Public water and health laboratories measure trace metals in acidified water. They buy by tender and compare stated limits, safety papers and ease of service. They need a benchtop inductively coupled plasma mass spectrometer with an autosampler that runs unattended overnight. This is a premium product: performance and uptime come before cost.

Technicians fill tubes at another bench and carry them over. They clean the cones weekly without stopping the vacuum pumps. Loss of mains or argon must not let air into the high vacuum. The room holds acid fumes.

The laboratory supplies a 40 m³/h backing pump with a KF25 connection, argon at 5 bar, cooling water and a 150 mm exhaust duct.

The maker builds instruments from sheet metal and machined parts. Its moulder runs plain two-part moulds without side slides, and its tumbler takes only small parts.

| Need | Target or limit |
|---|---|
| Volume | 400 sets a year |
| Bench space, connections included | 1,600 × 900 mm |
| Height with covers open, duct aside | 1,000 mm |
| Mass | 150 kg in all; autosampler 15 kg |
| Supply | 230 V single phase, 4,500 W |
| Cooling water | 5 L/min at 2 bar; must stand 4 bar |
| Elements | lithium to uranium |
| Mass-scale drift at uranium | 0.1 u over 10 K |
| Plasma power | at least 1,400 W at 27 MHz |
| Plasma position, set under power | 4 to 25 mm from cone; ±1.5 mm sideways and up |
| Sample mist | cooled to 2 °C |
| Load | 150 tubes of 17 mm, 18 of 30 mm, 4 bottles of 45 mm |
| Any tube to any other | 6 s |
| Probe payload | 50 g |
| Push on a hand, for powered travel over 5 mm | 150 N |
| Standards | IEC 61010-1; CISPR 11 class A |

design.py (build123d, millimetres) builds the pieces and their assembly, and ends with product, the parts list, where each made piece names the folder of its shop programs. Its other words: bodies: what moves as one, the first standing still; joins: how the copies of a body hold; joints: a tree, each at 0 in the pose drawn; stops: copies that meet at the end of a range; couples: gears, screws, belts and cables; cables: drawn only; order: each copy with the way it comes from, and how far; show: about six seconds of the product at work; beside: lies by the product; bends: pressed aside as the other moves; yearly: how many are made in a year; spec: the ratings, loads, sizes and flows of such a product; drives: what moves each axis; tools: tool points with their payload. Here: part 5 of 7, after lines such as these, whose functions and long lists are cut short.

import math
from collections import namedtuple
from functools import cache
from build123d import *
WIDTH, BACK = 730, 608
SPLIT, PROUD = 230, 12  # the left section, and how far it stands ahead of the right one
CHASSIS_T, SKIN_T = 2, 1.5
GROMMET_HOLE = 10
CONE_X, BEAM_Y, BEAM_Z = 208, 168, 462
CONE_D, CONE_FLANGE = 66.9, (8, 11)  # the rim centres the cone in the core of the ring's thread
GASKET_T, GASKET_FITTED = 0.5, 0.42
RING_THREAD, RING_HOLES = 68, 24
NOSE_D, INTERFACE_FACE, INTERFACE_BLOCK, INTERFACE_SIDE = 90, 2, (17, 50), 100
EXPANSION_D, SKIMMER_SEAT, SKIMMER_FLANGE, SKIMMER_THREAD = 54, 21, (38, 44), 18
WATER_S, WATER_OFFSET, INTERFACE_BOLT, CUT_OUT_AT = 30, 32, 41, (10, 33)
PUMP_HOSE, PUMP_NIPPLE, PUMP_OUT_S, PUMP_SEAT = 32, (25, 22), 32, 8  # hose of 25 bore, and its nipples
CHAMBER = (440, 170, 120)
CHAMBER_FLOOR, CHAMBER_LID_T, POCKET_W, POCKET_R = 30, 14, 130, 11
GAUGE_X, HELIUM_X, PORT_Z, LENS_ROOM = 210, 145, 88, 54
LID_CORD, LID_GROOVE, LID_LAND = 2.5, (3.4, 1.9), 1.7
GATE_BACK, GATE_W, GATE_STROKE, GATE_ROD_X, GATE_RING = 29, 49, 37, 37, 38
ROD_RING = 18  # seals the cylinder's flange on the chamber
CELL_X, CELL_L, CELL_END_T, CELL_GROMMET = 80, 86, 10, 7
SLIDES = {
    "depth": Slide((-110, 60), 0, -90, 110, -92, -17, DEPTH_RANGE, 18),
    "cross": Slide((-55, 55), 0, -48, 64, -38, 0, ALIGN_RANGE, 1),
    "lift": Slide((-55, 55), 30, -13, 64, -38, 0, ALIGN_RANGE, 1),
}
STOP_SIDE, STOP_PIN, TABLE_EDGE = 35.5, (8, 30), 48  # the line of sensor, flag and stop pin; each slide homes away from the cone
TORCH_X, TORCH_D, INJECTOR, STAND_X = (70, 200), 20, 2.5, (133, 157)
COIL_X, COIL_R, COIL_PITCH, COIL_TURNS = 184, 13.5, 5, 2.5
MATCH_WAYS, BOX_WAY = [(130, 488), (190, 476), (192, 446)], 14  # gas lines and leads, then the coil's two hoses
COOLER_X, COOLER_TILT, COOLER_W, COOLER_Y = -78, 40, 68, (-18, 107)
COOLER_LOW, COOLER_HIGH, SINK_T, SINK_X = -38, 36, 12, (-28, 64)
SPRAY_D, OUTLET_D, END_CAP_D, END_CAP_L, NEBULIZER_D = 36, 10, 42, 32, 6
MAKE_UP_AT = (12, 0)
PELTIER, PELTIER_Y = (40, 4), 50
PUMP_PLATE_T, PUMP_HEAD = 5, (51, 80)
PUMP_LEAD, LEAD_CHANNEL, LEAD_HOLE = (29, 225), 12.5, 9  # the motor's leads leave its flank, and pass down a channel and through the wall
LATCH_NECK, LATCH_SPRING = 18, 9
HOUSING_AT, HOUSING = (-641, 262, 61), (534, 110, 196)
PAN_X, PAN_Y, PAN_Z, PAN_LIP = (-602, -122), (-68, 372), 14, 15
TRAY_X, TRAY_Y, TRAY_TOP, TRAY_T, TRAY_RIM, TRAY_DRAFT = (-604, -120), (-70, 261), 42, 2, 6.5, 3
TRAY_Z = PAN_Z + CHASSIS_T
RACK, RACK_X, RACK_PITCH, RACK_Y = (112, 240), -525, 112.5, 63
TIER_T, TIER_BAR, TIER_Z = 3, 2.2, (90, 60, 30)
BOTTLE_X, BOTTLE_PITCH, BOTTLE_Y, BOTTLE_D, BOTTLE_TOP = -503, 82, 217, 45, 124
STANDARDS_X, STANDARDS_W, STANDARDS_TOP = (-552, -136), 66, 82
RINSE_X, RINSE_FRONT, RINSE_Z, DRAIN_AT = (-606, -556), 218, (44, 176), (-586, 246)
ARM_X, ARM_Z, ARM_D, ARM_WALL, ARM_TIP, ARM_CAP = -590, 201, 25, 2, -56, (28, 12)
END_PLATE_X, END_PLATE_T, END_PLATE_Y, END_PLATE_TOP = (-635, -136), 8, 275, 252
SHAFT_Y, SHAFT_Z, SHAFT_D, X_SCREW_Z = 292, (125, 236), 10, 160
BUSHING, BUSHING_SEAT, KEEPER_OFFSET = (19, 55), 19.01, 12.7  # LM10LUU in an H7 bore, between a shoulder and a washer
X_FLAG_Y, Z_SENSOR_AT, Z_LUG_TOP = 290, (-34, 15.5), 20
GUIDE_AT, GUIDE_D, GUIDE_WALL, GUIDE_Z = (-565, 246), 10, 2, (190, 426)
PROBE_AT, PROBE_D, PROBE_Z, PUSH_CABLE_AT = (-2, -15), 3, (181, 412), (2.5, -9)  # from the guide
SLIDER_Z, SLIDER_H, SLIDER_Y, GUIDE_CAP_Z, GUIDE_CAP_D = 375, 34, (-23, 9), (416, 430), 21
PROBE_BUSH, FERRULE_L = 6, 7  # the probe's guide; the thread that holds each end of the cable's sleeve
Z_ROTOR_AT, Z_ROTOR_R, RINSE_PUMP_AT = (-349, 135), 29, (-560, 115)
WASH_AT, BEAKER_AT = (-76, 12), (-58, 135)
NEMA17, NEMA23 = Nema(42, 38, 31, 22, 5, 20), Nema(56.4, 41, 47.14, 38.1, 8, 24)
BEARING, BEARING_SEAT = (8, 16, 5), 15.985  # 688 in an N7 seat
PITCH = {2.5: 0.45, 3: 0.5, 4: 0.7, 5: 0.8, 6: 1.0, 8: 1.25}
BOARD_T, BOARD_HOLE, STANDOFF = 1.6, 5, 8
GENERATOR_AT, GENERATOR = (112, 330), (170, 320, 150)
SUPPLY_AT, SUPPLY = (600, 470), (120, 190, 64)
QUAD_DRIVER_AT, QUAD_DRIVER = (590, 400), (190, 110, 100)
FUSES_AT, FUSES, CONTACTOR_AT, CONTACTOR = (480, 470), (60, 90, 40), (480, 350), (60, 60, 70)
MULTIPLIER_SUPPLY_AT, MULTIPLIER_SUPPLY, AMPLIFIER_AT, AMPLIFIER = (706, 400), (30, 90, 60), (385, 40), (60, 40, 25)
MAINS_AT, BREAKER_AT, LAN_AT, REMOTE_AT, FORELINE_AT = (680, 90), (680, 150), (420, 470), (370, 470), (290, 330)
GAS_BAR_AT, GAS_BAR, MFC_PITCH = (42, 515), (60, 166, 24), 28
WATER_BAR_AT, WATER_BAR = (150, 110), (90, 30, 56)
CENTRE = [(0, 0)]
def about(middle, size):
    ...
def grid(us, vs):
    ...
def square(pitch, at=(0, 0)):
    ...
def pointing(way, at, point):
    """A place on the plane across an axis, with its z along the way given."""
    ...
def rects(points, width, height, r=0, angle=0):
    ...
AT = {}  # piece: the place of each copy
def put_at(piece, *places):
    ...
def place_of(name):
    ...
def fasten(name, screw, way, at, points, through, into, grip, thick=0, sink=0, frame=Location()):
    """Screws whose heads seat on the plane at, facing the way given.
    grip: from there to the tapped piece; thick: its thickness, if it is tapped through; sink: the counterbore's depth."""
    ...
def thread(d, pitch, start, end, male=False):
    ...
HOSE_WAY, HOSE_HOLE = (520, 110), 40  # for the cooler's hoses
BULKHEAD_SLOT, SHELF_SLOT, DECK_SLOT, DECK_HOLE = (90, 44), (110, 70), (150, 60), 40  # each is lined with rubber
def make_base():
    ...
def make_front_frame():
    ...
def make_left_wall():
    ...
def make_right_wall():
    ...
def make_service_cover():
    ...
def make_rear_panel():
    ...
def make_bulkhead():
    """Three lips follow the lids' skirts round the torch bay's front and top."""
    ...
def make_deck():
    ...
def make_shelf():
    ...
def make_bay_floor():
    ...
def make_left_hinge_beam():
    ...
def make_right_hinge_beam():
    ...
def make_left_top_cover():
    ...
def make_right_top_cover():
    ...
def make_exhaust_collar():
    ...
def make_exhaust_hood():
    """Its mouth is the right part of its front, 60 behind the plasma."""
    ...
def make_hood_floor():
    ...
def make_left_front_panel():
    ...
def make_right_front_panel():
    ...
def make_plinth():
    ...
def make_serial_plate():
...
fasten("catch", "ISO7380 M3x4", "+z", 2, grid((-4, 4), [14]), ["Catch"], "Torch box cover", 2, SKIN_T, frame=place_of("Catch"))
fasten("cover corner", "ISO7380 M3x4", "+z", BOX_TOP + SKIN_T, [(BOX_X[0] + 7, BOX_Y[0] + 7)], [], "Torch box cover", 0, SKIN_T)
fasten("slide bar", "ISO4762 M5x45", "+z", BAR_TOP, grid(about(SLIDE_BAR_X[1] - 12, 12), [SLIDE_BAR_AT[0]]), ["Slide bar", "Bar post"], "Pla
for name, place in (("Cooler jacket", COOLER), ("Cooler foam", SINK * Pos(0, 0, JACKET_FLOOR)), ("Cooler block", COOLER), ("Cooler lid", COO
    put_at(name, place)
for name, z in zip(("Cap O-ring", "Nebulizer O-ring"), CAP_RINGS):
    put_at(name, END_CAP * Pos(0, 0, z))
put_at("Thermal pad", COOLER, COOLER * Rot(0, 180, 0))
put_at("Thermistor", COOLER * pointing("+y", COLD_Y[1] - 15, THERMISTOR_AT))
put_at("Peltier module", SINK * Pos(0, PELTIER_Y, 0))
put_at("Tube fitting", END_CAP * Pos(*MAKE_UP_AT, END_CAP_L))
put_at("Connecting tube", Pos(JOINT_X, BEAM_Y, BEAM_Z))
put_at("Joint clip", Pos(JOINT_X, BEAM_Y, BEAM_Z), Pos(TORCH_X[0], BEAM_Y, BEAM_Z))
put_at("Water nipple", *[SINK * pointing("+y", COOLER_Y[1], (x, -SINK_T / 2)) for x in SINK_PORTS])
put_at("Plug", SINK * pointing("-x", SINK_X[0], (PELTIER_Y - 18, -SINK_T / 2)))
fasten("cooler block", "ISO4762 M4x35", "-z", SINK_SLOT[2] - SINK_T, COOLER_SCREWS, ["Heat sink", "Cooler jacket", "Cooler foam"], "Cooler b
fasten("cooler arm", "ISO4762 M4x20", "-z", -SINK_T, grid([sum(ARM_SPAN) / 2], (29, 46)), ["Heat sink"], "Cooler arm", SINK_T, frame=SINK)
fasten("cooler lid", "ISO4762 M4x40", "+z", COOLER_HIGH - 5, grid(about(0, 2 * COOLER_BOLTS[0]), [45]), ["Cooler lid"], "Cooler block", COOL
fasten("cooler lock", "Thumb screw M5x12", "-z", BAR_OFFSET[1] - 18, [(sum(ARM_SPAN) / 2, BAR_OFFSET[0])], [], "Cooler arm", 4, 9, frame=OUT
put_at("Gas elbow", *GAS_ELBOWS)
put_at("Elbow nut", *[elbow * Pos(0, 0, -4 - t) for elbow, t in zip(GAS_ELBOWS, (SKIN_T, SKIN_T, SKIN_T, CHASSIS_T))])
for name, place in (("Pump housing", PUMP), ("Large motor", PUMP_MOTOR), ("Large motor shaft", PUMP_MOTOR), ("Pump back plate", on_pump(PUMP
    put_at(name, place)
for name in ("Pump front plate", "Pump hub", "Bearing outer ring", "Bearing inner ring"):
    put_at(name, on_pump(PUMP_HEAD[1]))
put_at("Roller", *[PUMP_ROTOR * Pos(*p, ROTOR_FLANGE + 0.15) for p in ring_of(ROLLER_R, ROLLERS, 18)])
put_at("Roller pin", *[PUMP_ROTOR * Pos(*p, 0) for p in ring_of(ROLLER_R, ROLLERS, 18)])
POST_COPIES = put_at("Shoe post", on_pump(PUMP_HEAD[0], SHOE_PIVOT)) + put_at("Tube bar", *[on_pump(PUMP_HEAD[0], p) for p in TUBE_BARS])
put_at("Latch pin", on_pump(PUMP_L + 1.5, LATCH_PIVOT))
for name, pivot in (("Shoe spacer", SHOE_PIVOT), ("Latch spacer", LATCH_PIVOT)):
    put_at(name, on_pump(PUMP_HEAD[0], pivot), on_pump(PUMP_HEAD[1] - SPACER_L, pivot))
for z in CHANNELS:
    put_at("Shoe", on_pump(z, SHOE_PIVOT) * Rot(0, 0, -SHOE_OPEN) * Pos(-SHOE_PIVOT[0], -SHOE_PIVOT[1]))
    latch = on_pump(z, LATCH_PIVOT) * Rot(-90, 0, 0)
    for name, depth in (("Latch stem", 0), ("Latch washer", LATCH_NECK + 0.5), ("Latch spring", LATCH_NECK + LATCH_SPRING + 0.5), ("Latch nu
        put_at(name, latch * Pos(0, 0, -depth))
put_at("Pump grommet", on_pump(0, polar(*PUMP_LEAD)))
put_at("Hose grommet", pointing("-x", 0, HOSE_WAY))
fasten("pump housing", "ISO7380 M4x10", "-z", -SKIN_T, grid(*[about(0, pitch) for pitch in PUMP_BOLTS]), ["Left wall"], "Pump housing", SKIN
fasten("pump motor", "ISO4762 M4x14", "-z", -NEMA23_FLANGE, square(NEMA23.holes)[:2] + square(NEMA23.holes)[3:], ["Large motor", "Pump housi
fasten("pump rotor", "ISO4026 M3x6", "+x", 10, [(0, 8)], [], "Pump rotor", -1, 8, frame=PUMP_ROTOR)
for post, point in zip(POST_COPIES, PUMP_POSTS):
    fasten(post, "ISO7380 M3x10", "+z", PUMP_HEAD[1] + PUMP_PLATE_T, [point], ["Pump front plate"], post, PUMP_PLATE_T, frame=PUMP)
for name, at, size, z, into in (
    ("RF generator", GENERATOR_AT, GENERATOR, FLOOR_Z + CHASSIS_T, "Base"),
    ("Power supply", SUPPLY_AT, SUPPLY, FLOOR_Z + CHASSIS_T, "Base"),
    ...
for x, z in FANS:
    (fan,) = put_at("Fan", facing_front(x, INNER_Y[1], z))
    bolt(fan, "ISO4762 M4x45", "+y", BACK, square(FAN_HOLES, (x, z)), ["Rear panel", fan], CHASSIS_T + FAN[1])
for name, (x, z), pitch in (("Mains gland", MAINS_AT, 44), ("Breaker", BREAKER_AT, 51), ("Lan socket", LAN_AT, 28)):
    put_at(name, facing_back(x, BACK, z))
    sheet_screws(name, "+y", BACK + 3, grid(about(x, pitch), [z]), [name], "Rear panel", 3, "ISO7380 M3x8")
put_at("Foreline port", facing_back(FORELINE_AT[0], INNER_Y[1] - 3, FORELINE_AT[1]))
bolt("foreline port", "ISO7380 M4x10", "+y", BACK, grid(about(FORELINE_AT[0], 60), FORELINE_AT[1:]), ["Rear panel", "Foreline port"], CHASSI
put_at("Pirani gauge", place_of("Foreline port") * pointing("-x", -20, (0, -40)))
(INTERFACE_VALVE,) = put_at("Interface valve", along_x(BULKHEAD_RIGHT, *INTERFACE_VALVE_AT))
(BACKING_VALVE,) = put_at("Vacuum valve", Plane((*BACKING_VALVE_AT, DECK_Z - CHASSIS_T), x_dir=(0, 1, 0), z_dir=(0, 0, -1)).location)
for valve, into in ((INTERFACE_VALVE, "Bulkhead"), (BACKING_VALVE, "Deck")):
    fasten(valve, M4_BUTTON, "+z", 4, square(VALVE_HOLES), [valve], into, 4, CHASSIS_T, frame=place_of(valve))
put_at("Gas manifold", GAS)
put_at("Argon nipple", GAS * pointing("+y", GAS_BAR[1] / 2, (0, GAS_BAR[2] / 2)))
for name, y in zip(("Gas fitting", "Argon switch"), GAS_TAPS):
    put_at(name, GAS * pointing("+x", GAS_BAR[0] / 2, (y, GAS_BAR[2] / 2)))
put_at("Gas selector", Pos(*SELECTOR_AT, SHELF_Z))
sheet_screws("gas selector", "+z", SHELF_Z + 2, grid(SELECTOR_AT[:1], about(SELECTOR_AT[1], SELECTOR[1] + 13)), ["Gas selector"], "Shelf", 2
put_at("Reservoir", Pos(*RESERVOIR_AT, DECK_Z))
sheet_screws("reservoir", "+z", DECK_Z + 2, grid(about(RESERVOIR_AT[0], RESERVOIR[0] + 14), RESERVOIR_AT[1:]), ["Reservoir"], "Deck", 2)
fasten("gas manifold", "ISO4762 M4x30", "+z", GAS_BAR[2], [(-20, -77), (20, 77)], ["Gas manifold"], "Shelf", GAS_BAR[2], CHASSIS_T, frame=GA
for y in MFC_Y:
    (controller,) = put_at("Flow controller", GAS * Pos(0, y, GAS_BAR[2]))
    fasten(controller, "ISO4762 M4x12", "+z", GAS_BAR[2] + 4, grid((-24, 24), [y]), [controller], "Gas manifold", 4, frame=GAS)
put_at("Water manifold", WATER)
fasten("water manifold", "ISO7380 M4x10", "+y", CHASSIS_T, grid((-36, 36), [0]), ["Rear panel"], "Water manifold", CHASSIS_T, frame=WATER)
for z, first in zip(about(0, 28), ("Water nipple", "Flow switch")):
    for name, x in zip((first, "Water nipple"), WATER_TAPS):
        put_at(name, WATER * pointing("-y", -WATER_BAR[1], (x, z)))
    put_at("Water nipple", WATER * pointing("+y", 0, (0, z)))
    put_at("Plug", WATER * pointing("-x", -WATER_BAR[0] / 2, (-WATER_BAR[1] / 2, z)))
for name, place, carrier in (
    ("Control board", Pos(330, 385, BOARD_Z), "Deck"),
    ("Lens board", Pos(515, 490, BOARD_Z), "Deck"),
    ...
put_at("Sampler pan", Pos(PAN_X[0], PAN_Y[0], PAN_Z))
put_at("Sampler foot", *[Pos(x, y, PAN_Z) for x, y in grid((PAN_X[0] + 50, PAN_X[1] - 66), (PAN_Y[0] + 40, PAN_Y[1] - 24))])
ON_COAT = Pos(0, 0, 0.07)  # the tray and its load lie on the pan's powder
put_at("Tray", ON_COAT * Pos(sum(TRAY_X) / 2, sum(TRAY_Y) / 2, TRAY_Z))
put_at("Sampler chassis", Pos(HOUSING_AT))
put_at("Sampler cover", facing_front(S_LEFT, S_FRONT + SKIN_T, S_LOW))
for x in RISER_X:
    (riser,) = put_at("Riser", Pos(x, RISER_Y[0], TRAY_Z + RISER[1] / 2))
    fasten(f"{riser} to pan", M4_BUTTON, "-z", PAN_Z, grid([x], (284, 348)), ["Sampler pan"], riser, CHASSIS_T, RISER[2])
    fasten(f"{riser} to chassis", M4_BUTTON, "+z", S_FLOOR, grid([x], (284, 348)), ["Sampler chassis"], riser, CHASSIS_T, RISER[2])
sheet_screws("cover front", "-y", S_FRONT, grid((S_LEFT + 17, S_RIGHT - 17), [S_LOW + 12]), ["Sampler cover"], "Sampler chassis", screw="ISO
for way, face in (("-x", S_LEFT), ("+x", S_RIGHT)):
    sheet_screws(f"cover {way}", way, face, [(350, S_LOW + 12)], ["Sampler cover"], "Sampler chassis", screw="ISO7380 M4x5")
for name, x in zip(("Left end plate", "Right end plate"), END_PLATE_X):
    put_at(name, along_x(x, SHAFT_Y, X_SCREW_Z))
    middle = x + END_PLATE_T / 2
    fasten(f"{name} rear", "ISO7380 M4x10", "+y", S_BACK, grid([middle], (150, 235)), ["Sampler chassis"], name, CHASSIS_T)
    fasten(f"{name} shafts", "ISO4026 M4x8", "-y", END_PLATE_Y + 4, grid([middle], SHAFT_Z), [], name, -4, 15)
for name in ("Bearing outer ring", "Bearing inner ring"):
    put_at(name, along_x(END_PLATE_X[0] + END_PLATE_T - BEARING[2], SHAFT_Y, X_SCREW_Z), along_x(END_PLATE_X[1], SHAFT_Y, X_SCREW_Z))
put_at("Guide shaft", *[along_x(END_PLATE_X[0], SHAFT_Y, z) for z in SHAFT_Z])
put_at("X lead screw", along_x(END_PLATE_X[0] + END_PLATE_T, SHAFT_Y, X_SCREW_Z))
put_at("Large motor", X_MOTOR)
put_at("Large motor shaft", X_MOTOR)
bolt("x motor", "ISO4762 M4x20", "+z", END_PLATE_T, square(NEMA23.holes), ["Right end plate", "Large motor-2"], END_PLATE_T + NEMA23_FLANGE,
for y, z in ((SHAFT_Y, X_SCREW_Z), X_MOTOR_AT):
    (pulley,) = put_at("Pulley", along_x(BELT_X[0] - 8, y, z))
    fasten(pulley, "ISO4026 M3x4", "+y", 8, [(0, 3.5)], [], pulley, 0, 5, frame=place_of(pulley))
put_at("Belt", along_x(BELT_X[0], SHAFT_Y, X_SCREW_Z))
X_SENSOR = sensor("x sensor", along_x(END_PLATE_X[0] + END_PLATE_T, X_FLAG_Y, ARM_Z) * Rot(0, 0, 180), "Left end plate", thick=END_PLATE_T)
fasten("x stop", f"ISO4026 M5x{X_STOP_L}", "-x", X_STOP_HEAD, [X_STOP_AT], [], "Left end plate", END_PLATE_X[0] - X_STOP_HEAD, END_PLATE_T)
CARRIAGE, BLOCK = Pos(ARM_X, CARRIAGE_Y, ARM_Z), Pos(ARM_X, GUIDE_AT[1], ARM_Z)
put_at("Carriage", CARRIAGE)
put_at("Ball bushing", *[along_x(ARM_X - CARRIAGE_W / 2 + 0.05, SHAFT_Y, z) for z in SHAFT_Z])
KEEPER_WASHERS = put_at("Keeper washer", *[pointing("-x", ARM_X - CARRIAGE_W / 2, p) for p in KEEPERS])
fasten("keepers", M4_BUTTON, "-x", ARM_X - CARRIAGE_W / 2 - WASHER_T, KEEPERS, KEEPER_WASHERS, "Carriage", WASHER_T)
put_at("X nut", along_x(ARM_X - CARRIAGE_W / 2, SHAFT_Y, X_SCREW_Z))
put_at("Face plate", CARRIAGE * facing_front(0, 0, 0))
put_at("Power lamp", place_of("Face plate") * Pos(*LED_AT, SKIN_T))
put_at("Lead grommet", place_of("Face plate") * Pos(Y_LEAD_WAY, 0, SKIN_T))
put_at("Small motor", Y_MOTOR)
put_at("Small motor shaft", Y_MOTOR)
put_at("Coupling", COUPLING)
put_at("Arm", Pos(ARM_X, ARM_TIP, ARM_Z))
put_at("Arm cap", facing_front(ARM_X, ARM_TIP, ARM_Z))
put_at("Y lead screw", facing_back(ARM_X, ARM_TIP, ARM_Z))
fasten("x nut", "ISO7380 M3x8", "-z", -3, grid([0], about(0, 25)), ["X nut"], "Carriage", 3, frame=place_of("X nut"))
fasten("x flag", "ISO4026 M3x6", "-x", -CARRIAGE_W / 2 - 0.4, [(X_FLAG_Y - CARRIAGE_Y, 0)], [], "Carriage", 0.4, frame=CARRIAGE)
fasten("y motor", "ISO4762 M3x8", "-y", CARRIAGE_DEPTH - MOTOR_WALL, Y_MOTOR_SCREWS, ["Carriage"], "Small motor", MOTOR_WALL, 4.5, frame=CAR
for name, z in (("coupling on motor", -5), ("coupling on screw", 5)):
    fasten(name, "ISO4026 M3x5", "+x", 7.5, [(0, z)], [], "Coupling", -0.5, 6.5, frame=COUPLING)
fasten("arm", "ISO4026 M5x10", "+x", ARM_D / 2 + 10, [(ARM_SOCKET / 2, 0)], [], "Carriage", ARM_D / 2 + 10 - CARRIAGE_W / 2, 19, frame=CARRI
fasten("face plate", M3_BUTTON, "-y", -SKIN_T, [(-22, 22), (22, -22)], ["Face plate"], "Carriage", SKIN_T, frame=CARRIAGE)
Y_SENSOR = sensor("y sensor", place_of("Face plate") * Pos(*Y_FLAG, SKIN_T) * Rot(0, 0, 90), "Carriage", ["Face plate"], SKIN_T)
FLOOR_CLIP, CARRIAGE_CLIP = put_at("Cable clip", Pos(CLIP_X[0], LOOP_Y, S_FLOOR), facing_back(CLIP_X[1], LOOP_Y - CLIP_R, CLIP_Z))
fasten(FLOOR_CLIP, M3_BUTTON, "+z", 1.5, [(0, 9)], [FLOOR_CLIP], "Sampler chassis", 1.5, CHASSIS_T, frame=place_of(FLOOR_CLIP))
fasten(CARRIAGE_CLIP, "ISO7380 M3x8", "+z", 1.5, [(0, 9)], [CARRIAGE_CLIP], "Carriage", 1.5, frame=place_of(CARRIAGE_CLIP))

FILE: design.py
(UPPER_CLIP,) = put_at("Cable clip", CARRIAGE * Pos(UPPER_CLIP_AT) * Rot(180, 0, 0))
fasten(UPPER_CLIP, M3_BUTTON, "+z", 1.5, [(0, 9)], [UPPER_CLIP], "Carriage", 1.5, 5.2, frame=place_of(UPPER_CLIP))

put_at("Y block", BLOCK)
put_at("Y nut", BLOCK)
put_at("Key bush", *[BLOCK * Pos(0, y, KEY_Z[0]) for y in KEY_Y])
fasten("y flag", "ISO4026 M3x8", "+y", Y_BLOCK[1][1] + Y_FLAG_PROUD, [Y_FLAG], [], "Y block", Y_FLAG_PROUD, frame=BLOCK)
put_at("Z guide", Pos(*GUIDE_AT, GUIDE_Z[0]))
put_at("Guide cap", Pos(*GUIDE_AT, GUIDE_CAP_Z[0]))
SLIDER = Pos(*GUIDE_AT, SLIDER_Z)
PROBE_XY = (GUIDE_AT[0] + PROBE_AT[0], GUIDE_AT[1] + PROBE_AT[1])
put_at("Slider", SLIDER)
put_at("Probe", Pos(*PROBE_XY, PROBE_Z[0]))
put_at("Probe bush", Pos(*PROBE_XY, ARM_Z + Y_BLOCK[2][1]))
put_at("Sleeve ferrule", Pos(*GUIDE_AT, GUIDE_CAP_Z[1]) * Pos(*PUSH_CABLE_AT))
fasten("arm cap", "ISO4026 M3x3", "-z", ARM_Z - ARM_D / 2 + 0.2, [(ARM_X, ARM_TIP + 4)], [], "Arm", -0.2, ARM_WALL + 0.3)
fasten("guide cap", "ISO4026 M3x5", "+x", GUIDE_D / 2 + 5, [(0, 5)], [], "Guide cap", -0.6, 6.6, frame=place_of("Guide cap"))
fasten("keys", "ISO4762 M3x10", "+z", KEY_Z[1], grid([0], KEY_Y), [], "Y nut", KEY_Z[1] - KEY_Z[0], 5, frame=BLOCK)
fasten("z guide", "ISO4026 M4x8", "+x", GUIDE_OFFSET + GUIDE_D / 2 + 8, [(0, 4)], [], "Y block", 0, 10, frame=BLOCK)
fasten("push cable", "Thumb screw M3x14", "-y", PUSH_CABLE_AT[1] - 14.85, [(PUSH_CABLE_AT[0], 26)], [], "Slider", 0.85, frame=SLIDER)
fasten("probe", "Thumb screw M3x8", "-y", PROBE_AT[1] - PROBE_D / 2 - 8, [(PROBE_AT[0], 13)], [], "Slider", 1.5, 8, frame=SLIDER)

Z_DRIVE = facing_back(Z_ROTOR_AT[0], S_BACK, Z_ROTOR_AT[1])
put_at("Small motor", Z_DRIVE * Pos(0, 0, -CHASSIS_T))
put_at("Small motor shaft", Z_DRIVE * Pos(0, 0, -CHASSIS_T))
put_at("Z rotor", Z_DRIVE * Pos(0, 0, 3) * Rot(0, 0, Z_CLAMP_ANGLE))
fasten("z flag", "ISO4026 M3x12", "+z", 15, [Z_FLAG], [], "Z rotor", 7, 8, frame=place_of("Z rotor"))
put_at("Rotor guard", Z_DRIVE)
put_at("Sleeve gland", Z_DRIVE * facing_back(Z_ROTOR_R, 40, 7))
fasten("z motor", M3_BUTTON, "+z", 0, square(NEMA17.holes), ["Sampler chassis"], "Small motor-2", CHASSIS_T, 4.5, frame=Z_DRIVE)
fasten("z rotor", "ISO4026 M3x5", "+y", 7.5, [(0, 11.5)], [], "Z rotor", -0.5, 6.5, frame=place_of("Z rotor"))
fasten("cable end", "ISO4026 M3x3", "+z", 7.8, [(24, 0)], [], "Z rotor", -0.2, 8, frame=place_of("Z rotor"))
fasten("rotor guard", "ISO4762 M3x14", "+z", GUARD_T, square(64)[1:3], ["Rotor guard"], "Sampler chassis", GUARD_T, CHASSIS_T, frame=Z_DRIVE)
Z_SENSOR = sensor("z sensor", Z_DRIVE * along_x(Z_SENSOR_AT[0], 0, Z_SENSOR_AT[1]), "Rotor guard", thick=40 + Z_SENSOR_AT[0])
RINSE_PUMP = facing_back(RINSE_PUMP_AT[0], S_BACK, RINSE_PUMP_AT[1])
put_at("Rinse pump", RINSE_PUMP)
put_at("Rinse pump rotor", RINSE_PUMP)
fasten("rinse pump", "ISO7380 M3x8", "+z", 4, square(42), ["Rinse pump"], "Sampler chassis", 4, CHASSIS_T, frame=RINSE_PUMP)
put_at("Wall grommet", facing_back(SENSOR_WAY[0], S_BACK, SENSOR_WAY[1]))
put_at("Power jack", facing_back(JACK_AT[0], S_BACK, JACK_AT[1]))
for name, (x, z), face, into, pitch in (
    *(("Serial socket", at, S_BACK, "Sampler chassis", 25) for at in SERIAL_AT),
    ("Serial socket", REMOTE_AT, BACK, "Rear panel", 25),
    ("Sampler switch", ROCKER_AT, S_BACK, "Sampler chassis", 27),
):
    (fitting,) = put_at(name, facing_back(x, face, z))
    sheet_screws(fitting, "+y", face + 3, grid(about(x, pitch), [z]), [fitting], into, 3, M3_BUTTON)
put_at("Rinse station", Pos(*PROBE_XY, RINSE_Z[1]))
put_at("Tube fitting", *[pointing("-x", RINSE_X[0], (y, z)) for y, z in zip((PROBE_XY[1], DRAIN_AT[1]), RINSE_BARBS)])
fasten("rinse station", "ISO7380 M4x10", "+y", S_FRONT + SKIN_T, grid([PROBE_XY[0]], (100, 150)), ["Sampler cover"], "Rinse station", SKIN_T)

RACK_KINDS = ("Fine", "Coarse", "Fine", "Fine")
RACKS = [[put_at(name, ON_COAT * Pos(x, RACK_Y, z))[0] for name, z in zip((f"{kind} rack top", f"{kind} rack middle", "Rack floor"), TIER_Z)] for x, kind in zip(RACK_PLACES, RACK_KINDS)]
put_at("Standards rack", ON_COAT * Pos(STANDARDS_X[0], BOTTLE_Y, STANDARDS_TOP - SKIN_T))
put_at("Bottle", *[ON_COAT * Pos(x, BOTTLE_Y, TRAY_Z + TRAY_T) for x in BOTTLES])
put_at("Wash bottle", Pos(*WASH_AT, 0))
put_at("Beaker", Pos(*BEAKER_AT, 0))

# ---------------------------------------------------------------- threads that no listed screw accounts for
axial = lambda d, pitch, z0, z1, male=False, at=(0, 0): thread(d, pitch, (*at, z0), (*at, z1), male)
HALF_SIDE = INTERFACE_SIDE / 2
THREADS = {
    "Interface": [
        axial(RING_THREAD, 1, INTERFACE_FACE, 9),
        *[thread(8, 1.25, (HALF_SIDE, v, WATER_S), (HALF_SIDE - 9, v, WATER_S)) for v in WATER_PORTS],
        thread(8, 1.25, (-WATER_OFFSET, HALF_SIDE, WATER_S), (-WATER_OFFSET, HALF_SIDE - 10, WATER_S)),
    ],
    "Cone ring": [axial(RING_THREAD, 1, INTERFACE_FACE, CONE_FLANGE[0], True)],
    "Skimmer cone": [axial(SKIMMER_THREAD, 1, SKIMMER_SEAT + 7, SKIMMER_SEAT + 2, True)],
    "Skimmer base": [axial(SKIMMER_THREAD, 1, SKIMMER_SEAT, SKIMMER_SEAT + 8)],
    "Chamber": [thread(5, 0.8, (HELIUM_X, CHAMBER[1] / 2, PORT_Z), (HELIUM_X, POCKET_W / 2, PORT_Z))],
    "Gate": [thread(8, 1.25, ROD_SOCKET.position, (ROD_SOCKET * Pos(0, 0, -11)).position)],
    "Gate rod": [axial(8, 1.25, ROD_SHOULDER, ROD_SHOULDER - 9, True)],
    "Spring plunger M6x14": [axial(6, 1, 0, -13, True)],
    "Heat sink": [
        *[thread(8, 1.25, (x, COOLER_Y[1], -SINK_T / 2), (x, COOLER_Y[1] - 9, -SINK_T / 2)) for x in SINK_PORTS],
        thread(8, 1.25, (SINK_X[0], PELTIER_Y - 18, -SINK_T / 2), (SINK_X[0] + 8, PELTIER_Y - 18, -SINK_T / 2)),
    ],
    "End cap": [axial(5, 0.8, END_CAP_L, PLENUM_FLOOR, at=MAKE_UP_AT)],
    "Coil insulator": [axial(8, 1.25, 0, INSULATOR_T, at=(x - COIL_X, z - BEAM_Z)) for x, z in COIL_ENDS],
    "Coil union": [axial(8, 1.25, INSULATOR_T, 0, True)],
    "Pump back plate": [axial(4, 0.7, PUMP_PLATE_T, 0, at=p) for p in PUMP_POSTS],
    "Shoe post": [axial(4, 0.7, -4.8, -1.2, True)],
    "Tube bar": [axial(4, 0.7, -4.8, -1.2, True)],
    "Latch stem": [axial(3, 0.5, -LATCH_NECK - LATCH_SPRING - 8, -LATCH_NECK - 5, True)],
    "Latch nut": [axial(3, 0.5, 6, 0)],
    "Gas manifold": [thread(12, 1.5, (0, GAS_BAR[1] / 2, GAS_BAR[2] / 2), (0, GAS_BAR[1] / 2 - 12, GAS_BAR[2] / 2)), *[thread(5, 0.8, (GAS_BAR[0] / 2, y, GAS_BAR[2] / 2), (GAS_BAR[0] / 2 - 8, y, GAS_BAR[2] / 2)) for y in GAS_TAPS]],
    "Water manifold": [
        thread(8, 1.25, start, end)
        for z in about(0, 28)
        for start, end in [((-WATER_BAR[0] / 2, -WATER_BAR[1] / 2, z), (9 - WATER_BAR[0] / 2, -WATER_BAR[1] / 2, z)), ((0, 0, z), (0, -9, z)), *[((x, -WATER_BAR[1], z), (x, 9 - WATER_BAR[1], z)) for x in WATER_TAPS]]
    ],
    "Rinse station": [thread(5, 0.8, (RINSE_X[0] - PROBE_XY[0], y, z - RINSE_Z[1]), (RINSE_X[0] - PROBE_XY[0] + 8, y, z - RINSE_Z[1])) for y, z in zip((0, DRAIN_AT[1] - PROBE_XY[1]), RINSE_BARBS)],
    "Sampler chassis": [thread(8, 1, (JACK_AT[0] - S_LEFT, HOUSING[1], JACK_AT[1] - S_LOW), (JACK_AT[0] - S_LEFT, HOUSING[1] - CHASSIS_T, JACK_AT[1] - S_LOW))],
    "Foreline port": [thread(10, 1, (-20, 0, -40), (-12, 0, -40))],
    "Pirani gauge": [axial(10, 1, 0, -7, True)],
    "Water nipple": [axial(8, 1.25, 0, -7, True)],
    "Flow switch": [axial(8, 1.25, 0, -7, True)],
    "Argon switch": [axial(5, 0.8, 0, -6, True)],
    "Guide cap": [axial(5, 0.8, GUIDE_CAP_Z[1] - GUIDE_CAP_Z[0], GUIDE_CAP_Z[1] - GUIDE_CAP_Z[0] - FERRULE_L - 1, at=PUSH_CABLE_AT)],
    "Rotor guard": [thread(5, 0.8, (Z_ROTOR_R, 40, 7), (Z_ROTOR_R, 39 - FERRULE_L, 7))],
    **{name: [axial(5, 0.8, 0, -FERRULE_L, True)] for name in ("Sleeve ferrule", "Sleeve gland")},
    "Argon nipple": [axial(12, 1.5, 0, -9, True)],
    "Tube fitting": [axial(5, 0.8, 0, -6, True)],
    "Gas fitting": [axial(5, 0.8, 0, -6, True)],
    "Gas elbow": [axial(8, 1.25, 0, -10, True)],

    **{name: [axial(float(size[0]), PITCH[float(size[0])], 0, -float(size[2:]), True)] for name in AT if name.startswith("Thumb screw") for size in [name.rpartition(" M")[2]]},
}


def copies(piece, shape):
    return [place * shape for place in AT[piece]]


if __name__ == "__main__":
    assembly = Compound(
        children=[
            place_of("Base") * make_base(),  # Base-1
            *copies("Foot", make_foot()),  # Foot
            place_of("Front frame") * make_front_frame(),  # Front frame-1
            place_of("Rear panel") * make_rear_panel(),  # Rear panel-1
            place_of("Bulkhead") * make_bulkhead(),  # Bulkhead-1
            place_of("Left wall") * make_left_wall(),  # Left wall-1
            place_of("Right wall") * make_right_wall(),  # Right wall-1
            place_of("Service cover") * make_service_cover(),  # Service cover-1
            place_of("Deck") * make_deck(),  # Deck-1
            place_of("Shelf") * make_shelf(),  # Shelf-1
            place_of("Bay floor") * make_bay_floor(),  # Bay floor-1
            place_of("Left hinge beam") * make_left_hinge_beam(),  # Left hinge beam-1
            place_of("Right hinge beam") * make_right_hinge_beam(),  # Right hinge beam-1
            place_of("Left top cover") * make_left_top_cover(),  # Left top cover-1
            place_of("Right top cover") * make_right_top_cover(),  # Right top cover-1
            place_of("Exhaust collar") * make_exhaust_collar(),  # Exhaust collar-1
            place_of("Exhaust hood") * make_exhaust_hood(),  # Exhaust hood-1
            place_of("Hood floor") * make_hood_floor(),  # Hood floor-1
            place_of("Exhaust switch") * make_exhaust_switch(),  # Exhaust switch-1
            *copies("Thermal switch", make_thermal_switch()),  # Thermal switch
            *copies("Bulkhead trim", make_edge_trim(*BULKHEAD_SLOT)),  # Bulkhead trim
            place_of("Shelf trim") * make_edge_trim(*SHELF_SLOT),  # Shelf trim-1
            place_of("Deck trim") * make_edge_trim(*DECK_SLOT),  # Deck trim-1
            *copies("Deck grommet", make_grommet(DECK_HOLE, CHASSIS_T)),  # Deck grommet
            place_of("Duct") * make_duct(),  # Duct-1
            place_of("Duct band") * make_duct_band(),  # Duct band-1
            place_of("Left front panel") * make_left_front_panel(),  # Left front panel-1
            place_of("Right front panel") * make_right_front_panel(),  # Right front panel-1
            place_of("Plinth") * make_plinth(),  # Plinth-1
            place_of("Serial plate") * make_serial_plate(),  # Serial plate-1
            place_of("Power switch") * make_power_switch(),  # Power switch-1
            place_of("Frame grommet") * make_grommet(GROMMET_HOLE, 2 * CHASSIS_T),  # Frame grommet-1
            *copies("Wall grommet", make_grommet(GROMMET_HOLE, CHASSIS_T)),  # Wall grommet
            place_of("Status lamp") * make_status_lamp(),  # Status lamp-1
            place_of("Left lid seal") * make_left_lid_seal(),  # Left lid seal-1
            place_of("Right lid seal") * make_right_lid_seal(),  # Right lid seal-1
            *copies("Earth stud", make_dowel(4, 12)),  # Earth stud
            *copies("Earth lug", make_earth_lug()),  # Earth lug
            *copies("Earth nut", make_nut(4, 7, 3.2)),  # Earth nut
            *copies("Lid switch", make_lid_switch()),  # Lid switch
            place_of("Left lid") * make_left_lid(),  # Left lid-1
            *copies("Finger cup", make_finger_cup()),  # Finger cup
            place_of("Long magnet") * make_ring(6, 0, 3 + PROUD),  # Long magnet-1
            *copies("Hinge leaf", make_hinge_leaf()),  # Hinge leaf
            *copies("Hinge base", make_hinge_base()),  # Hinge base
            *copies("Insert", make_ring(5, 4, 6, -6)),  # Insert
            place_of("Right lid") * make_right_lid(),  # Right lid-1
            place_of("Magnet") * make_ring(6, 0, 3),  # Magnet-1
            place_of("Window") * make_window(),  # Window-1
            place_of("Lid liner") * make_lid_liner(),  # Lid liner-1
            place_of("Interface") * make_interface(),  # Interface-1
            place_of("Sampling cone") * make_sampling_cone(),  # Sampling cone-1
            place_of("Cone ring") * make_cone_ring(),  # Cone ring-1
            place_of("Skimmer cone") * make_skimmer_cone(),  # Skimmer cone-1
            place_of("Skimmer base") * make_skimmer_base(),  # Skimmer base-1
            place_of("Cone gasket") * make_ring(66, EXPANSION_D + 1, GASKET_T),  # Cone gasket-1
            place_of("Skimmer O-ring") * make_o_ring(50.4, 2),  # Skimmer O-ring-1
            place_of("Interface O-ring") * make_o_ring(59, 3),  # Interface O-ring-1
            *copies("Lens carrier", make_lens_carrier()),  # Lens carrier
            place_of("First contact") * make_contact_pin(0),  # First contact-1
            place_of("Second contact") * make_contact_pin(1),  # Second contact-1
            place_of("Third contact") * make_contact_pin(2),  # Third contact-1
            place_of("Fourth contact") * make_contact_pin(3),  # Fourth contact-1
            *copies("Lens spacer", make_lens_spacer()),  # Lens spacer
            *copies("Extraction lens", make_extraction_lens()),  # Extraction lens
            place_of("Omega bias lens") * make_omega_bias_lens(),  # Omega bias lens-1
            place_of("Omega lens") * make_omega_lens(),  # Omega lens-1
            place_of("Omega tube") * make_omega_tube(),  # Omega tube-1
            place_of("Contact ring") * make_contact_ring(),  # Contact ring-1
            *copies("Bonded seal", make_ring(7.5, 3.6, 1)),  # Bonded seal
            *copies("Water nipple", make_nipple(8, 7, 10, 6, 18)),  # Water nipple
            *copies("Plug", make_screw("Set screw M8x6")),  # Plug
            place_of("Vacuum nipple") * make_vacuum_nipple(),  # Vacuum nipple-1
            place_of("Interface valve") * make_vacuum_valve("Interface valve", *PUMP_NIPPLE),  # Interface valve-1
            place_of("Vacuum valve") * make_vacuum_valve("Vacuum valve", 15, 12),  # Vacuum valve-1
            place_of("Chamber") * make_chamber(),  # Chamber-1
            place_of("Chamber lid") * make_chamber_lid(),  # Chamber lid-1
            place_of("Lens pocket O-ring") * make_lid_o_ring(0),  # Lens pocket O-ring-1
            place_of("Lid O-ring") * make_lid_o_ring(1),  # Lid O-ring-1
            place_of("Turbo pump") * make_turbo_pump(),  # Turbo pump-1
            place_of("Cell port O-ring") * make_o_ring(65, 3),  # Cell port O-ring-1
            place_of("Filter port O-ring") * make_o_ring(99, 3),  # Filter port O-ring-1
            place_of("Gate guide") * make_gate_guide(),  # Gate guide-1
            place_of("Gate") * make_gate(),  # Gate-1
            place_of("Gate O-ring") * make_o_ring(GATE_RING, LID_CORD),  # Gate O-ring-1
            place_of("Gate cylinder") * make_gate_cylinder(),  # Gate cylinder-1
            place_of("Gate rod") * make_gate_rod(),  # Gate rod-1
            place_of("Rod O-ring") * make_o_ring(ROD_RING, LID_CORD),  # Rod O-ring-1
            place_of("Focus tube") * make_focus_tube(),  # Focus tube-1
            place_of("Focus post") * make_focus_post(),  # Focus post-1
            *copies("Feedthrough", make_feedthrough()),  # Feedthrough
            *copies("RF feedthrough", make_rf_feedthrough()),  # RF feedthrough
            place_of("Detector amplifier") * flanged_box(AMPLIFIER, "Detector amplifier"),  # Detector amplifier-1
            place_of("Penning gauge") * make_penning_gauge(),  # Penning gauge-1
            *copies("Gas fitting", make_nipple(5, 6, 7, 4.5, 14)),  # Gas fitting
            place_of("Cell can") * make_cell_can(),  # Cell can-1
            *copies("Cell end", make_cell_end()),  # Cell end
            *copies("Cell lens", make_cell_lens()),  # Cell lens
            place_of("Cell grommet") * make_grommet(CELL_GROMMET, 2.5, 0.6),  # Cell grommet-1
            *copies("Octopole rod", make_octopole_rod()),  # Octopole rod
            place_of("Quadrupole shroud") * make_quadrupole_shroud(),  # Quadrupole shroud-1
            place_of("Lens insulator") * make_lens_insulator(),  # Lens insulator-1
            place_of("Entrance lens") * make_entrance_lens(),  # Entrance lens-1
            *copies("Quadrupole ring", make_quadrupole_ring()),  # Quadrupole ring
            *copies("Quadrupole rod", make_quadrupole_rod()),  # Quadrupole rod
            *copies("Cradle", make_cradle()),  # Cradle
            *copies("Cradle cap", make_cradle_cap()),  # Cradle cap
            place_of("Deflector base") * make_deflector_base(),  # Deflector base-1
            *copies("Deflector rod", make_deflector_rod()),  # Deflector rod
            *copies("Deflector shield", make_deflector_shield()),  # Deflector shield
            place_of("Multiplier") * make_multiplier(),  # Multiplier-1
            place_of("Stage base") * make_stage_base(),  # Stage base-1
            place_of("Upright") * make_upright(),  # Upright-1
            place_of("Depth table") * make_depth_table(),  # Depth table-1
            place_of("Long rail") * make_rail(SLIDES["depth"], "Long rail"),  # Long rail-1
            *copies("Guide block", make_guide_block()),  # Guide block
            *copies("Motor mount", make_motor_mount()),  # Motor mount
            *copies("Stage motor", make_stepper(NEMA17, "Stage motor")),  # Stage motor
            place_of("Depth motor") * make_stepper(NEMA17, "Depth motor"),  # Depth motor-1
            place_of("Long stage screw") * make_stage_screw(SLIDES["depth"]),  # Long stage screw-1
            *copies("Stage nut", make_stage_nut("Stage nut")),  # Stage nut
            place_of("Depth nut") * make_stage_nut("Depth nut"),  # Depth nut-1
            *copies("Nut mount", make_nut_mount()),  # Nut mount
            *copies("Stop pin", make_dowel(*STOP_PIN)),  # Stop pin
            *copies("Home sensor", make_home_sensor()),  # Home sensor
            place_of("Cross table") * make_cross_table(),  # Cross table-1
            *copies("Short rail", make_rail(SLIDES["cross"], "Short rail")),  # Short rail
            *copies("Short stage screw", make_stage_screw(SLIDES["cross"])),  # Short stage screw
            place_of("Lift plate") * make_lift_plate(),  # Lift plate-1
            place_of("Platform") * make_platform(),  # Platform-1
            place_of("Torch box") * make_torch_box(),  # Torch box-1
            *copies("Box grommet", make_grommet(BOX_WAY, SKIN_T)),  # Box grommet
            place_of("Torch box cover") * make_torch_box_cover(),  # Torch box cover-1
            place_of("Matching cover") * make_matching_cover(),  # Matching cover-1
            place_of("Coax socket") * make_coax_socket(),  # Coax socket-1
            *copies("Return strip", make_return_strip()),  # Return strip
            place_of("Torch stand") * make_torch_stand(),  # Torch stand-1
            place_of("Torch clamp") * make_torch_clamp(),  # Torch clamp-1
            place_of("Torch") * make_torch(),  # Torch-1
            place_of("Shield") * make_shield(),  # Shield-1
            *copies("Stand dowel", make_dowel(3, 16)),  # Stand dowel
            place_of("Spring plunger M6x14") * make_spring_plunger(),  # Spring plunger M6x14-1
            place_of("Cover switch") * make_cover_switch(),  # Cover switch-1
            place_of("Series capacitor") * make_series_capacitor(),  # Series capacitor-1
            place_of("Bonnet") * make_ring(23.4, TORCH_D + 1.2, 22),  # Bonnet-1
            place_of("Work coil") * make_work_coil(),  # Work coil-1
            place_of("Coil insulator") * make_coil_insulator(),  # Coil insulator-1
            *copies("Coil union", make_coil_union()),  # Coil union
            place_of("Capacitor") * make_capacitor(),  # Capacitor-1
            place_of("Catch") * make_catch(),  # Catch-1
            place_of("Bar post") * make_bar_post(),  # Bar post-1
            place_of("Slide bar") * make_slide_bar(),  # Slide bar-1
            place_of("Cooler block") * make_cooler_block(),  # Cooler block-1
            place_of("Cooler jacket") * make_cooler_jacket(),  # Cooler jacket-1
            place_of("Cooler foam") * make_cooler_foam(),  # Cooler foam-1
            place_of("Cooler lid") * make_cooler_lid(),  # Cooler lid-1
            place_of("Spray chamber") * make_spray_chamber(),  # Spray chamber-1
            *copies("Thermal pad", make_thermal_pad()),  # Thermal pad
            place_of("Heat sink") * make_heat_sink(),  # Heat sink-1
            place_of("Cooler arm") * make_cooler_arm(),  # Cooler arm-1
            place_of("End cap") * make_end_cap(),  # End cap-1
            place_of("Nebulizer") * make_nebulizer(),  # Nebulizer-1
            place_of("Cap O-ring") * make_o_ring(35.5, 1.5),  # Cap O-ring-1
            place_of("Nebulizer O-ring") * make_o_ring(5.8, 1.5),  # Nebulizer O-ring-1
            place_of("Thermistor") * make_dowel(3, 15),  # Thermistor-1
            place_of("Peltier module") * bought(("z", (0, PELTIER[1]), rects(CENTRE, PELTIER[0], PELTIER[0]))),  # Peltier module-1
            *copies("Tube fitting", make_nipple(5, 6, 7, 4.5, 14)),  # Tube fitting
            place_of("Connecting tube") * make_connecting_tube(),  # Connecting tube-1
            *copies("Joint clip", make_joint_clip()),  # Joint clip
            *copies("Gas elbow", make_gas_elbow()),  # Gas elbow
            *copies("Elbow nut", make_nut(8, 13, 4)),  # Elbow nut
            place_of("Pump housing") * make_pump_housing(),  # Pump housing-1
            place_of("Pump grommet") * make_grommet(LEAD_HOLE, SKIN_T, 1, 0.8),  # Pump grommet-1
            place_of("Hose grommet") * make_grommet(HOSE_HOLE, SKIN_T),  # Hose grommet-1
            *copies("Large motor", make_large_motor()),  # Large motor
            *copies("Large motor shaft", make_stepper_shaft(NEMA23)),  # Large motor shaft
            place_of("Pump back plate") * make_pump_back_plate(),  # Pump back plate-1
            place_of("Pump rotor") * make_pump_rotor(),  # Pump rotor-1
            place_of("Pump front plate") * make_pump_front_plate(),  # Pump front plate-1
            place_of("Pump hub") * make_pump_hub(),  # Pump hub-1
            *copies("Bearing outer ring", make_ring(BEARING[1], 10.7, BEARING[2])),  # Bearing outer ring
            *copies("Bearing inner ring", make_ring(10.6, BEARING[0], BEARING[2])),  # Bearing inner ring
            *copies("Roller", make_roller()),  # Roller
            *copies("Roller pin", make_dowel(3, 28)),  # Roller pin
            place_of("Shoe post") * make_shoe_post(),  # Shoe post-1
            *copies("Tube bar", make_tube_bar()),  # Tube bar
            place_of("Latch pin") * make_dowel(4, 36),  # Latch pin-1
            *copies("Shoe spacer", make_shoe_spacer()),  # Shoe spacer
            *copies("Latch spacer", make_latch_spacer()),  # Latch spacer
            *copies("Shoe", make_shoe()),  # Shoe
            *copies("Latch stem", make_latch_stem()),  # Latch stem
            *copies("Latch washer", make_ring(7, 3.2, 0.5)),  # Latch washer
            *copies("Latch spring", make_latch_spring()),  # Latch spring
            *copies("Latch nut", make_latch_nut()),  # Latch nut
            place_of("RF generator") * flanged_box(GENERATOR, "RF generator"),  # RF generator-1
            place_of("Power supply") * flanged_box(SUPPLY, "Power supply"),  # Power supply-1
            place_of("Fuse block") * flanged_box(FUSES, "Fuse block"),  # Fuse block-1
            place_of("Contactor") * flanged_box(CONTACTOR, "Contactor"),  # Contactor-1
            place_of("Multiplier supply") * flanged_box(MULTIPLIER_SUPPLY, "Multiplier supply"),  # Multiplier supply-1
            place_of("Quadrupole driver") * flanged_box(QUAD_DRIVER, "Quadrupole driver"),  # Quadrupole driver-1
            *copies("Fan", make_fan()),  # Fan
            *copies("Hex nut", make_nut(4, 7, NUT_H)),  # Hex nut
            place_of("Mains gland") * make_mains_gland(),  # Mains gland-1
            place_of("Breaker") * make_breaker(),  # Breaker-1
            place_of("Lan socket") * make_lan_socket(),  # Lan socket-1
            place_of("Foreline port") * make_foreline_port(),  # Foreline port-1
            place_of("Pirani gauge") * make_pirani_gauge(),  # Pirani gauge-1
            place_of("Gas manifold") * make_gas_manifold(),  # Gas manifold-1
            place_of("Argon nipple") * make_nipple(12, 9, 14, 8, 28),  # Argon nipple-1
            place_of("Argon switch") * make_argon_switch(),  # Argon switch-1
            place_of("Gas selector") * make_gas_selector(),  # Gas selector-1
            place_of("Reservoir") * make_reservoir(),  # Reservoir-1
            *copies("Flow controller", make_flow_controller()),  # Flow controller
            place_of("Water manifold") * make_water_manifold(),  # Water manifold-1
            place_of("Flow switch") * make_flow_switch(),  # Flow switch-1
            place_of("Control board") * make_control_board(),  # Control board-1
            *copies("Standoff", make_ring(4.2, 3, STANDOFF)),  # Standoff
            place_of("Lens board") * make_lens_board(),  # Lens board-1
            *copies("Motor board", make_motor_board()),  # Motor board
            place_of("Sampler pan") * make_sampler_pan(),  # Sampler pan-1
            *copies("Sampler foot", round_part([(0, 0), (12.5, 0), (10.5, -PAN_Z), (0, -PAN_Z)])),  # Sampler foot
            place_of("Tray") * make_tray(),  # Tray-1
            place_of("Sampler chassis") * make_sampler_chassis(),  # Sampler chassis-1
            place_of("Sampler cover") * make_sampler_cover(),  # Sampler cover-1
            *copies("Riser", make_riser()),  # Riser
            place_of("Left end plate") * make_left_end_plate(),  # Left end plate-1
            place_of("Right end plate") * make_right_end_plate(),  # Right end plate-1
            *copies("Guide shaft", make_dowel(SHAFT_D, END_PLATE_X[1] - END_PLATE_X[0] + END_PLATE_T)),  # Guide shaft
            place_of("X lead screw") * make_x_screw(),  # X lead screw-1
            *copies("Pulley", make_pulley()),  # Pulley
            place_of("Belt") * make_belt(),  # Belt-1
            place_of("Carriage") * make_carriage(),  # Carriage-1
            *copies("Ball bushing", make_ring(BUSHING[0], SHAFT_D + 0.04, BUSHING[1])),  # Ball bushing
            *copies("Keeper washer", make_ring(9, 4.3, WASHER_T)),  # Keeper washer
            place_of("X nut") * make_x_nut(),  # X nut-1
            place_of("Face plate") * make_face_plate(),  # Face plate-1
            place_of("Power lamp") * round_part([(0, 2), (3.5, 2, 1), (3.5, 0), (2.45, 0), (2.45, -SKIN_T), (2.85, -SKIN_T), (2.2, -5), (0, -5)]),  # Power lamp-1
            place_of("Lead grommet") * make_grommet(Y_GROMMET, SKIN_T, 0.6),  # Lead grommet-1
            *copies("Small motor", make_stepper(NEMA17, "Small motor")),  # Small motor
            *copies("Small motor shaft", make_stepper_shaft(NEMA17)),  # Small motor shaft
            place_of("Coupling") * make_coupling(),  # Coupling-1
            place_of("Arm") * make_arm(),  # Arm-1
            place_of("Arm cap") * make_arm_cap(),  # Arm cap-1
            place_of("Y lead screw") * make_y_screw(),  # Y lead screw-1
            *copies("Cable clip", make_cable_clip()),  # Cable clip
            place_of("Y block") * make_y_block(),  # Y block-1
            place_of("Y nut") * make_y_nut(),  # Y nut-1
            *copies("Key bush", make_key_bush()),  # Key bush
            place_of("Z guide") * make_z_guide(),  # Z guide-1
            place_of("Guide cap") * make_guide_cap(),  # Guide cap-1
            place_of("Slider") * make_slider(),  # Slider-1
            place_of("Probe") * make_ring(PROBE_D, 0.8, PROBE_Z[1] - PROBE_Z[0]),  # Probe-1
            place_of("Probe bush") * make_probe_bush(),  # Probe bush-1
            place_of("Sleeve ferrule") * make_sleeve_ferrule(),  # Sleeve ferrule-1
            place_of("Sleeve gland") * make_sleeve_gland(),  # Sleeve gland-1
            place_of("Z rotor") * make_z_rotor(),  # Z rotor-1
            place_of("Rotor guard") * make_rotor_guard(),  # Rotor guard-1
            place_of("Rinse pump") * make_rinse_pump(),  # Rinse pump-1
            place_of("Rinse pump rotor") * make_rinse_pump_rotor(),  # Rinse pump rotor-1
            place_of("Power jack") * make_power_jack(),  # Power jack-1
            place_of("Sampler switch") * make_sampler_switch(),  # Sampler switch-1
            *copies("Serial socket", make_serial_socket()),  # Serial socket
            place_of("Rinse station") * make_rinse_station(),  # Rinse station-1
            *copies("Fine rack top", make_fine_rack_top()),  # Fine rack top
            *copies("Fine rack middle", make_fine_rack_middle()),  # Fine rack middle
            *copies("Rack floor", make_rack_floor()),  # Rack floor
            place_of("Coarse rack top") * make_coarse_rack_top(),  # Coarse rack top-1
            place_of("Coarse rack middle") * make_coarse_rack_middle(),  # Coarse rack middle-1
            place_of("Standards rack") * make_standards_rack(),  # Standards rack-1
            *copies("Bottle", make_bottle()),  # Bottle
            place_of("Wash bottle") * make_wash_bottle(),  # Wash bottle-1
            place_of("Beaker") * make_beaker(),  # Beaker-1
            *copies("Button screw M3x10", make_screw("Button screw M3x10")),  # Button screw M3x10
            *copies("Button screw M3x4", make_screw("Button screw M3x4")),  # Button screw M3x4
            *copies("Button screw M3x6", make_screw("Button screw M3x6")),  # Button screw M3x6
            *copies("Button screw M3x8", make_screw("Button screw M3x8")),  # Button screw M3x8
            *copies("Button screw M4x10", make_screw("Button screw M4x10")),  # Button screw M4x10
            *copies("Button screw M4x5", make_screw("Button screw M4x5")),  # Button screw M4x5
            *copies("Button screw M4x6", make_screw("Button screw M4x6")),  # Button screw M4x6
            *copies("Button screw M4x8", make_screw("Button screw M4x8")),  # Button screw M4x8
            *copies("Cap screw M2.5x35", make_screw("Cap screw M2.5x35")),  # Cap screw M2.5x35
            *copies("Cap screw M2.5x6", make_screw("Cap screw M2.5x6")),  # Cap screw M2.5x6
            *copies("Cap screw M3x10", make_screw("Cap screw M3x10")),  # Cap screw M3x10
            *copies("Cap screw M3x12", make_screw("Cap screw M3x12")),  # Cap screw M3x12
            *copies("Cap screw M3x14", make_screw("Cap screw M3x14")),  # Cap screw M3x14
            *copies("Cap screw M3x16", make_screw("Cap screw M3x16")),  # Cap screw M3x16
            *copies("Cap screw M3x20", make_screw("Cap screw M3x20")),  # Cap screw M3x20
            *copies("Cap screw M3x4", make_screw("Cap screw M3x4")),  # Cap screw M3x4
            *copies("Cap screw M3x8", make_screw("Cap screw M3x8")),  # Cap screw M3x8
            *copies("Cap screw M4x10", make_screw("Cap screw M4x10")),  # Cap screw M4x10
            *copies("Cap screw M4x12", make_screw("Cap screw M4x12")),  # Cap screw M4x12
            *copies("Cap screw M4x14", make_screw("Cap screw M4x14")),  # Cap screw M4x14
            *copies("Cap screw M4x20", make_screw("Cap screw M4x20")),  # Cap screw M4x20
            *copies("Cap screw M4x30", make_screw("Cap screw M4x30")),  # Cap screw M4x30
            *copies("Cap screw M4x35", make_screw("Cap screw M4x35")),  # Cap screw M4x35
            *copies("Cap screw M4x40", make_screw("Cap screw M4x40")),  # Cap screw M4x40
            *copies("Cap screw M4x45", make_screw("Cap screw M4x45")),  # Cap screw M4x45
            *copies("Cap screw M4x60", make_screw("Cap screw M4x60")),  # Cap screw M4x60
            *copies("Cap screw M5x16", make_screw("Cap screw M5x16")),  # Cap screw M5x16
            *copies("Cap screw M5x35", make_screw("Cap screw M5x35")),  # Cap screw M5x35
            *copies("Cap screw M5x45", make_screw("Cap screw M5x45")),  # Cap screw M5x45
            *copies("Cap screw M6x14", make_screw("Cap screw M6x14")),  # Cap screw M6x14
            *copies("Cap screw M6x25", make_screw("Cap screw M6x25")),  # Cap screw M6x25
            place_of("Set screw M3x12") * make_screw("Set screw M3x12"),  # Set screw M3x12-1
            *copies("Set screw M3x16", make_screw("Set screw M3x16")),  # Set screw M3x16
            *copies("Set screw M3x3", make_screw("Set screw M3x3")),  # Set screw M3x3
            *copies("Set screw M3x4", make_screw("Set screw M3x4")),  # Set screw M3x4
            *copies("Set screw M3x5", make_screw("Set screw M3x5")),  # Set screw M3x5
            *copies("Set screw M3x6", make_screw("Set screw M3x6")),  # Set screw M3x6
            place_of("Set screw M3x8") * make_screw("Set screw M3x8"),  # Set screw M3x8-1
            *copies("Set screw M4x8", make_screw("Set screw M4x8")),  # Set screw M4x8
            place_of("Set screw M5x10") * make_screw("Set screw M5x10"),  # Set screw M5x10-1
            place_of("Set screw M5x16") * make_screw("Set screw M5x16"),  # Set screw M5x16-1
            place_of("Thumb screw M3x14") * make_screw("Thumb screw M3x14"),  # Thumb screw M3x14-1
            place_of("Thumb screw M3x8") * make_screw("Thumb screw M3x8"),  # Thumb screw M3x8-1
            *copies("Thumb screw M4x30", make_screw("Thumb screw M4x30")),  # Thumb screw M4x30
            place_of("Thumb screw M5x12") * make_screw("Thumb screw M5x12"),  # Thumb screw M5x12-1
        ]
    )


# ================================================================ the product
def made(folder, material, finish):
    return {"folder": folder, "material": material, "finish": finish}


def unit(name, finish, material, grams, **more):
    return {"bought": name, "finish": finish, "material": material, "grams": grams, **more}


# At 5 bar it shuts with 400 N and opens with 360 N; the wedge asks 190 N. Without current its valve falls to the shutting side.
# The argon switch drops out at 4 bar; the reservoir behind its check valve then still has 2.8 bar at the end of the stroke, and shuts it with 220 N.
GATE_ACTUATOR = "pneumatic cylinder 32 x 37, double acting, with vacuum rod seal, reed switch at the shut end and spring-return 5/2 valve 24 V"
DEPTH_DRIVE = "NEMA 17 stepper 2 A 0.4 N m with lead screw 6 x 18 and anti-backlash nut"
PIECES = {
    "Base": made("base", "galvanised steel DX51D", "zinc steel"),
    "Foot": unit("rubber foot 40 x 8 with steel washer", "black rubber", "rubber", 18),
    "Front frame": made("front_frame", "steel DC01", "black paint"),
    "Rear panel": made("rear_panel", "steel DC01", "#dcdddc paint"),
    "Bulkhead": made("bulkhead", "stainless steel 304", "stainless steel"),
    "Left wall": made("left_wall", "steel DC01", "#dcdddc paint"),
    "Right wall": made("right_wall", "steel DC01", "#dcdddc paint"),
    "Service cover": made("service_cover", "steel DC01", "#dcdddc paint"),
    "Deck": made("deck", "galvanised steel DX51D", "zinc steel"),
    "Shelf": made("shelf", "galvanised steel DX51D", "zinc steel"),
    "Bay floor": made("bay_floor", "stainless steel 304", "stainless steel"),
    "Left hinge beam": made("left_hinge_beam", "galvanised steel DX51D", "zinc steel"),
    "Right hinge beam": made("right_hinge_beam", "galvanised steel DX51D", "zinc steel"),
    "Left top cover": made("left_top_cover", "steel DC01", "#dcdddc paint"),
    "Right top cover": made("right_top_cover", "steel DC01", "#dcdddc paint"),
    "Exhaust collar": made("exhaust_collar", "steel DC01", "#dcdddc paint"),
    "Exhaust hood": made("exhaust_hood", "stainless steel 304", "stainless steel"),
    "Hood floor": made("hood_floor", "stainless steel 304", "stainless steel"),
    "Exhaust switch": unit("air differential pressure switch 50 to 500 Pa, 24 V 1 A", "black plastic", "PA6", 45),
    "Thermal switch": unit("bimetal thermal cut-out 70 C, 24 V 2 A", "stainless steel", "stainless steel", 6),
    "Bulkhead trim": unit("rubber edge channel for a wall of 2, 230 long", "black rubber", "rubber", 5),
    "Shelf trim": unit("rubber edge channel for a wall of 2, 300 long", "black rubber", "rubber", 6),
    "Deck trim": unit("rubber edge channel for a wall of 2, 368 long", "black rubber", "rubber", 7),
    "Deck grommet": unit("rubber grommet 40 x 36 for a wall of 2", "black rubber", "rubber", 3),
    "Duct": unit("aluminium foil duct 150", "aluminium", "aluminium", 90),
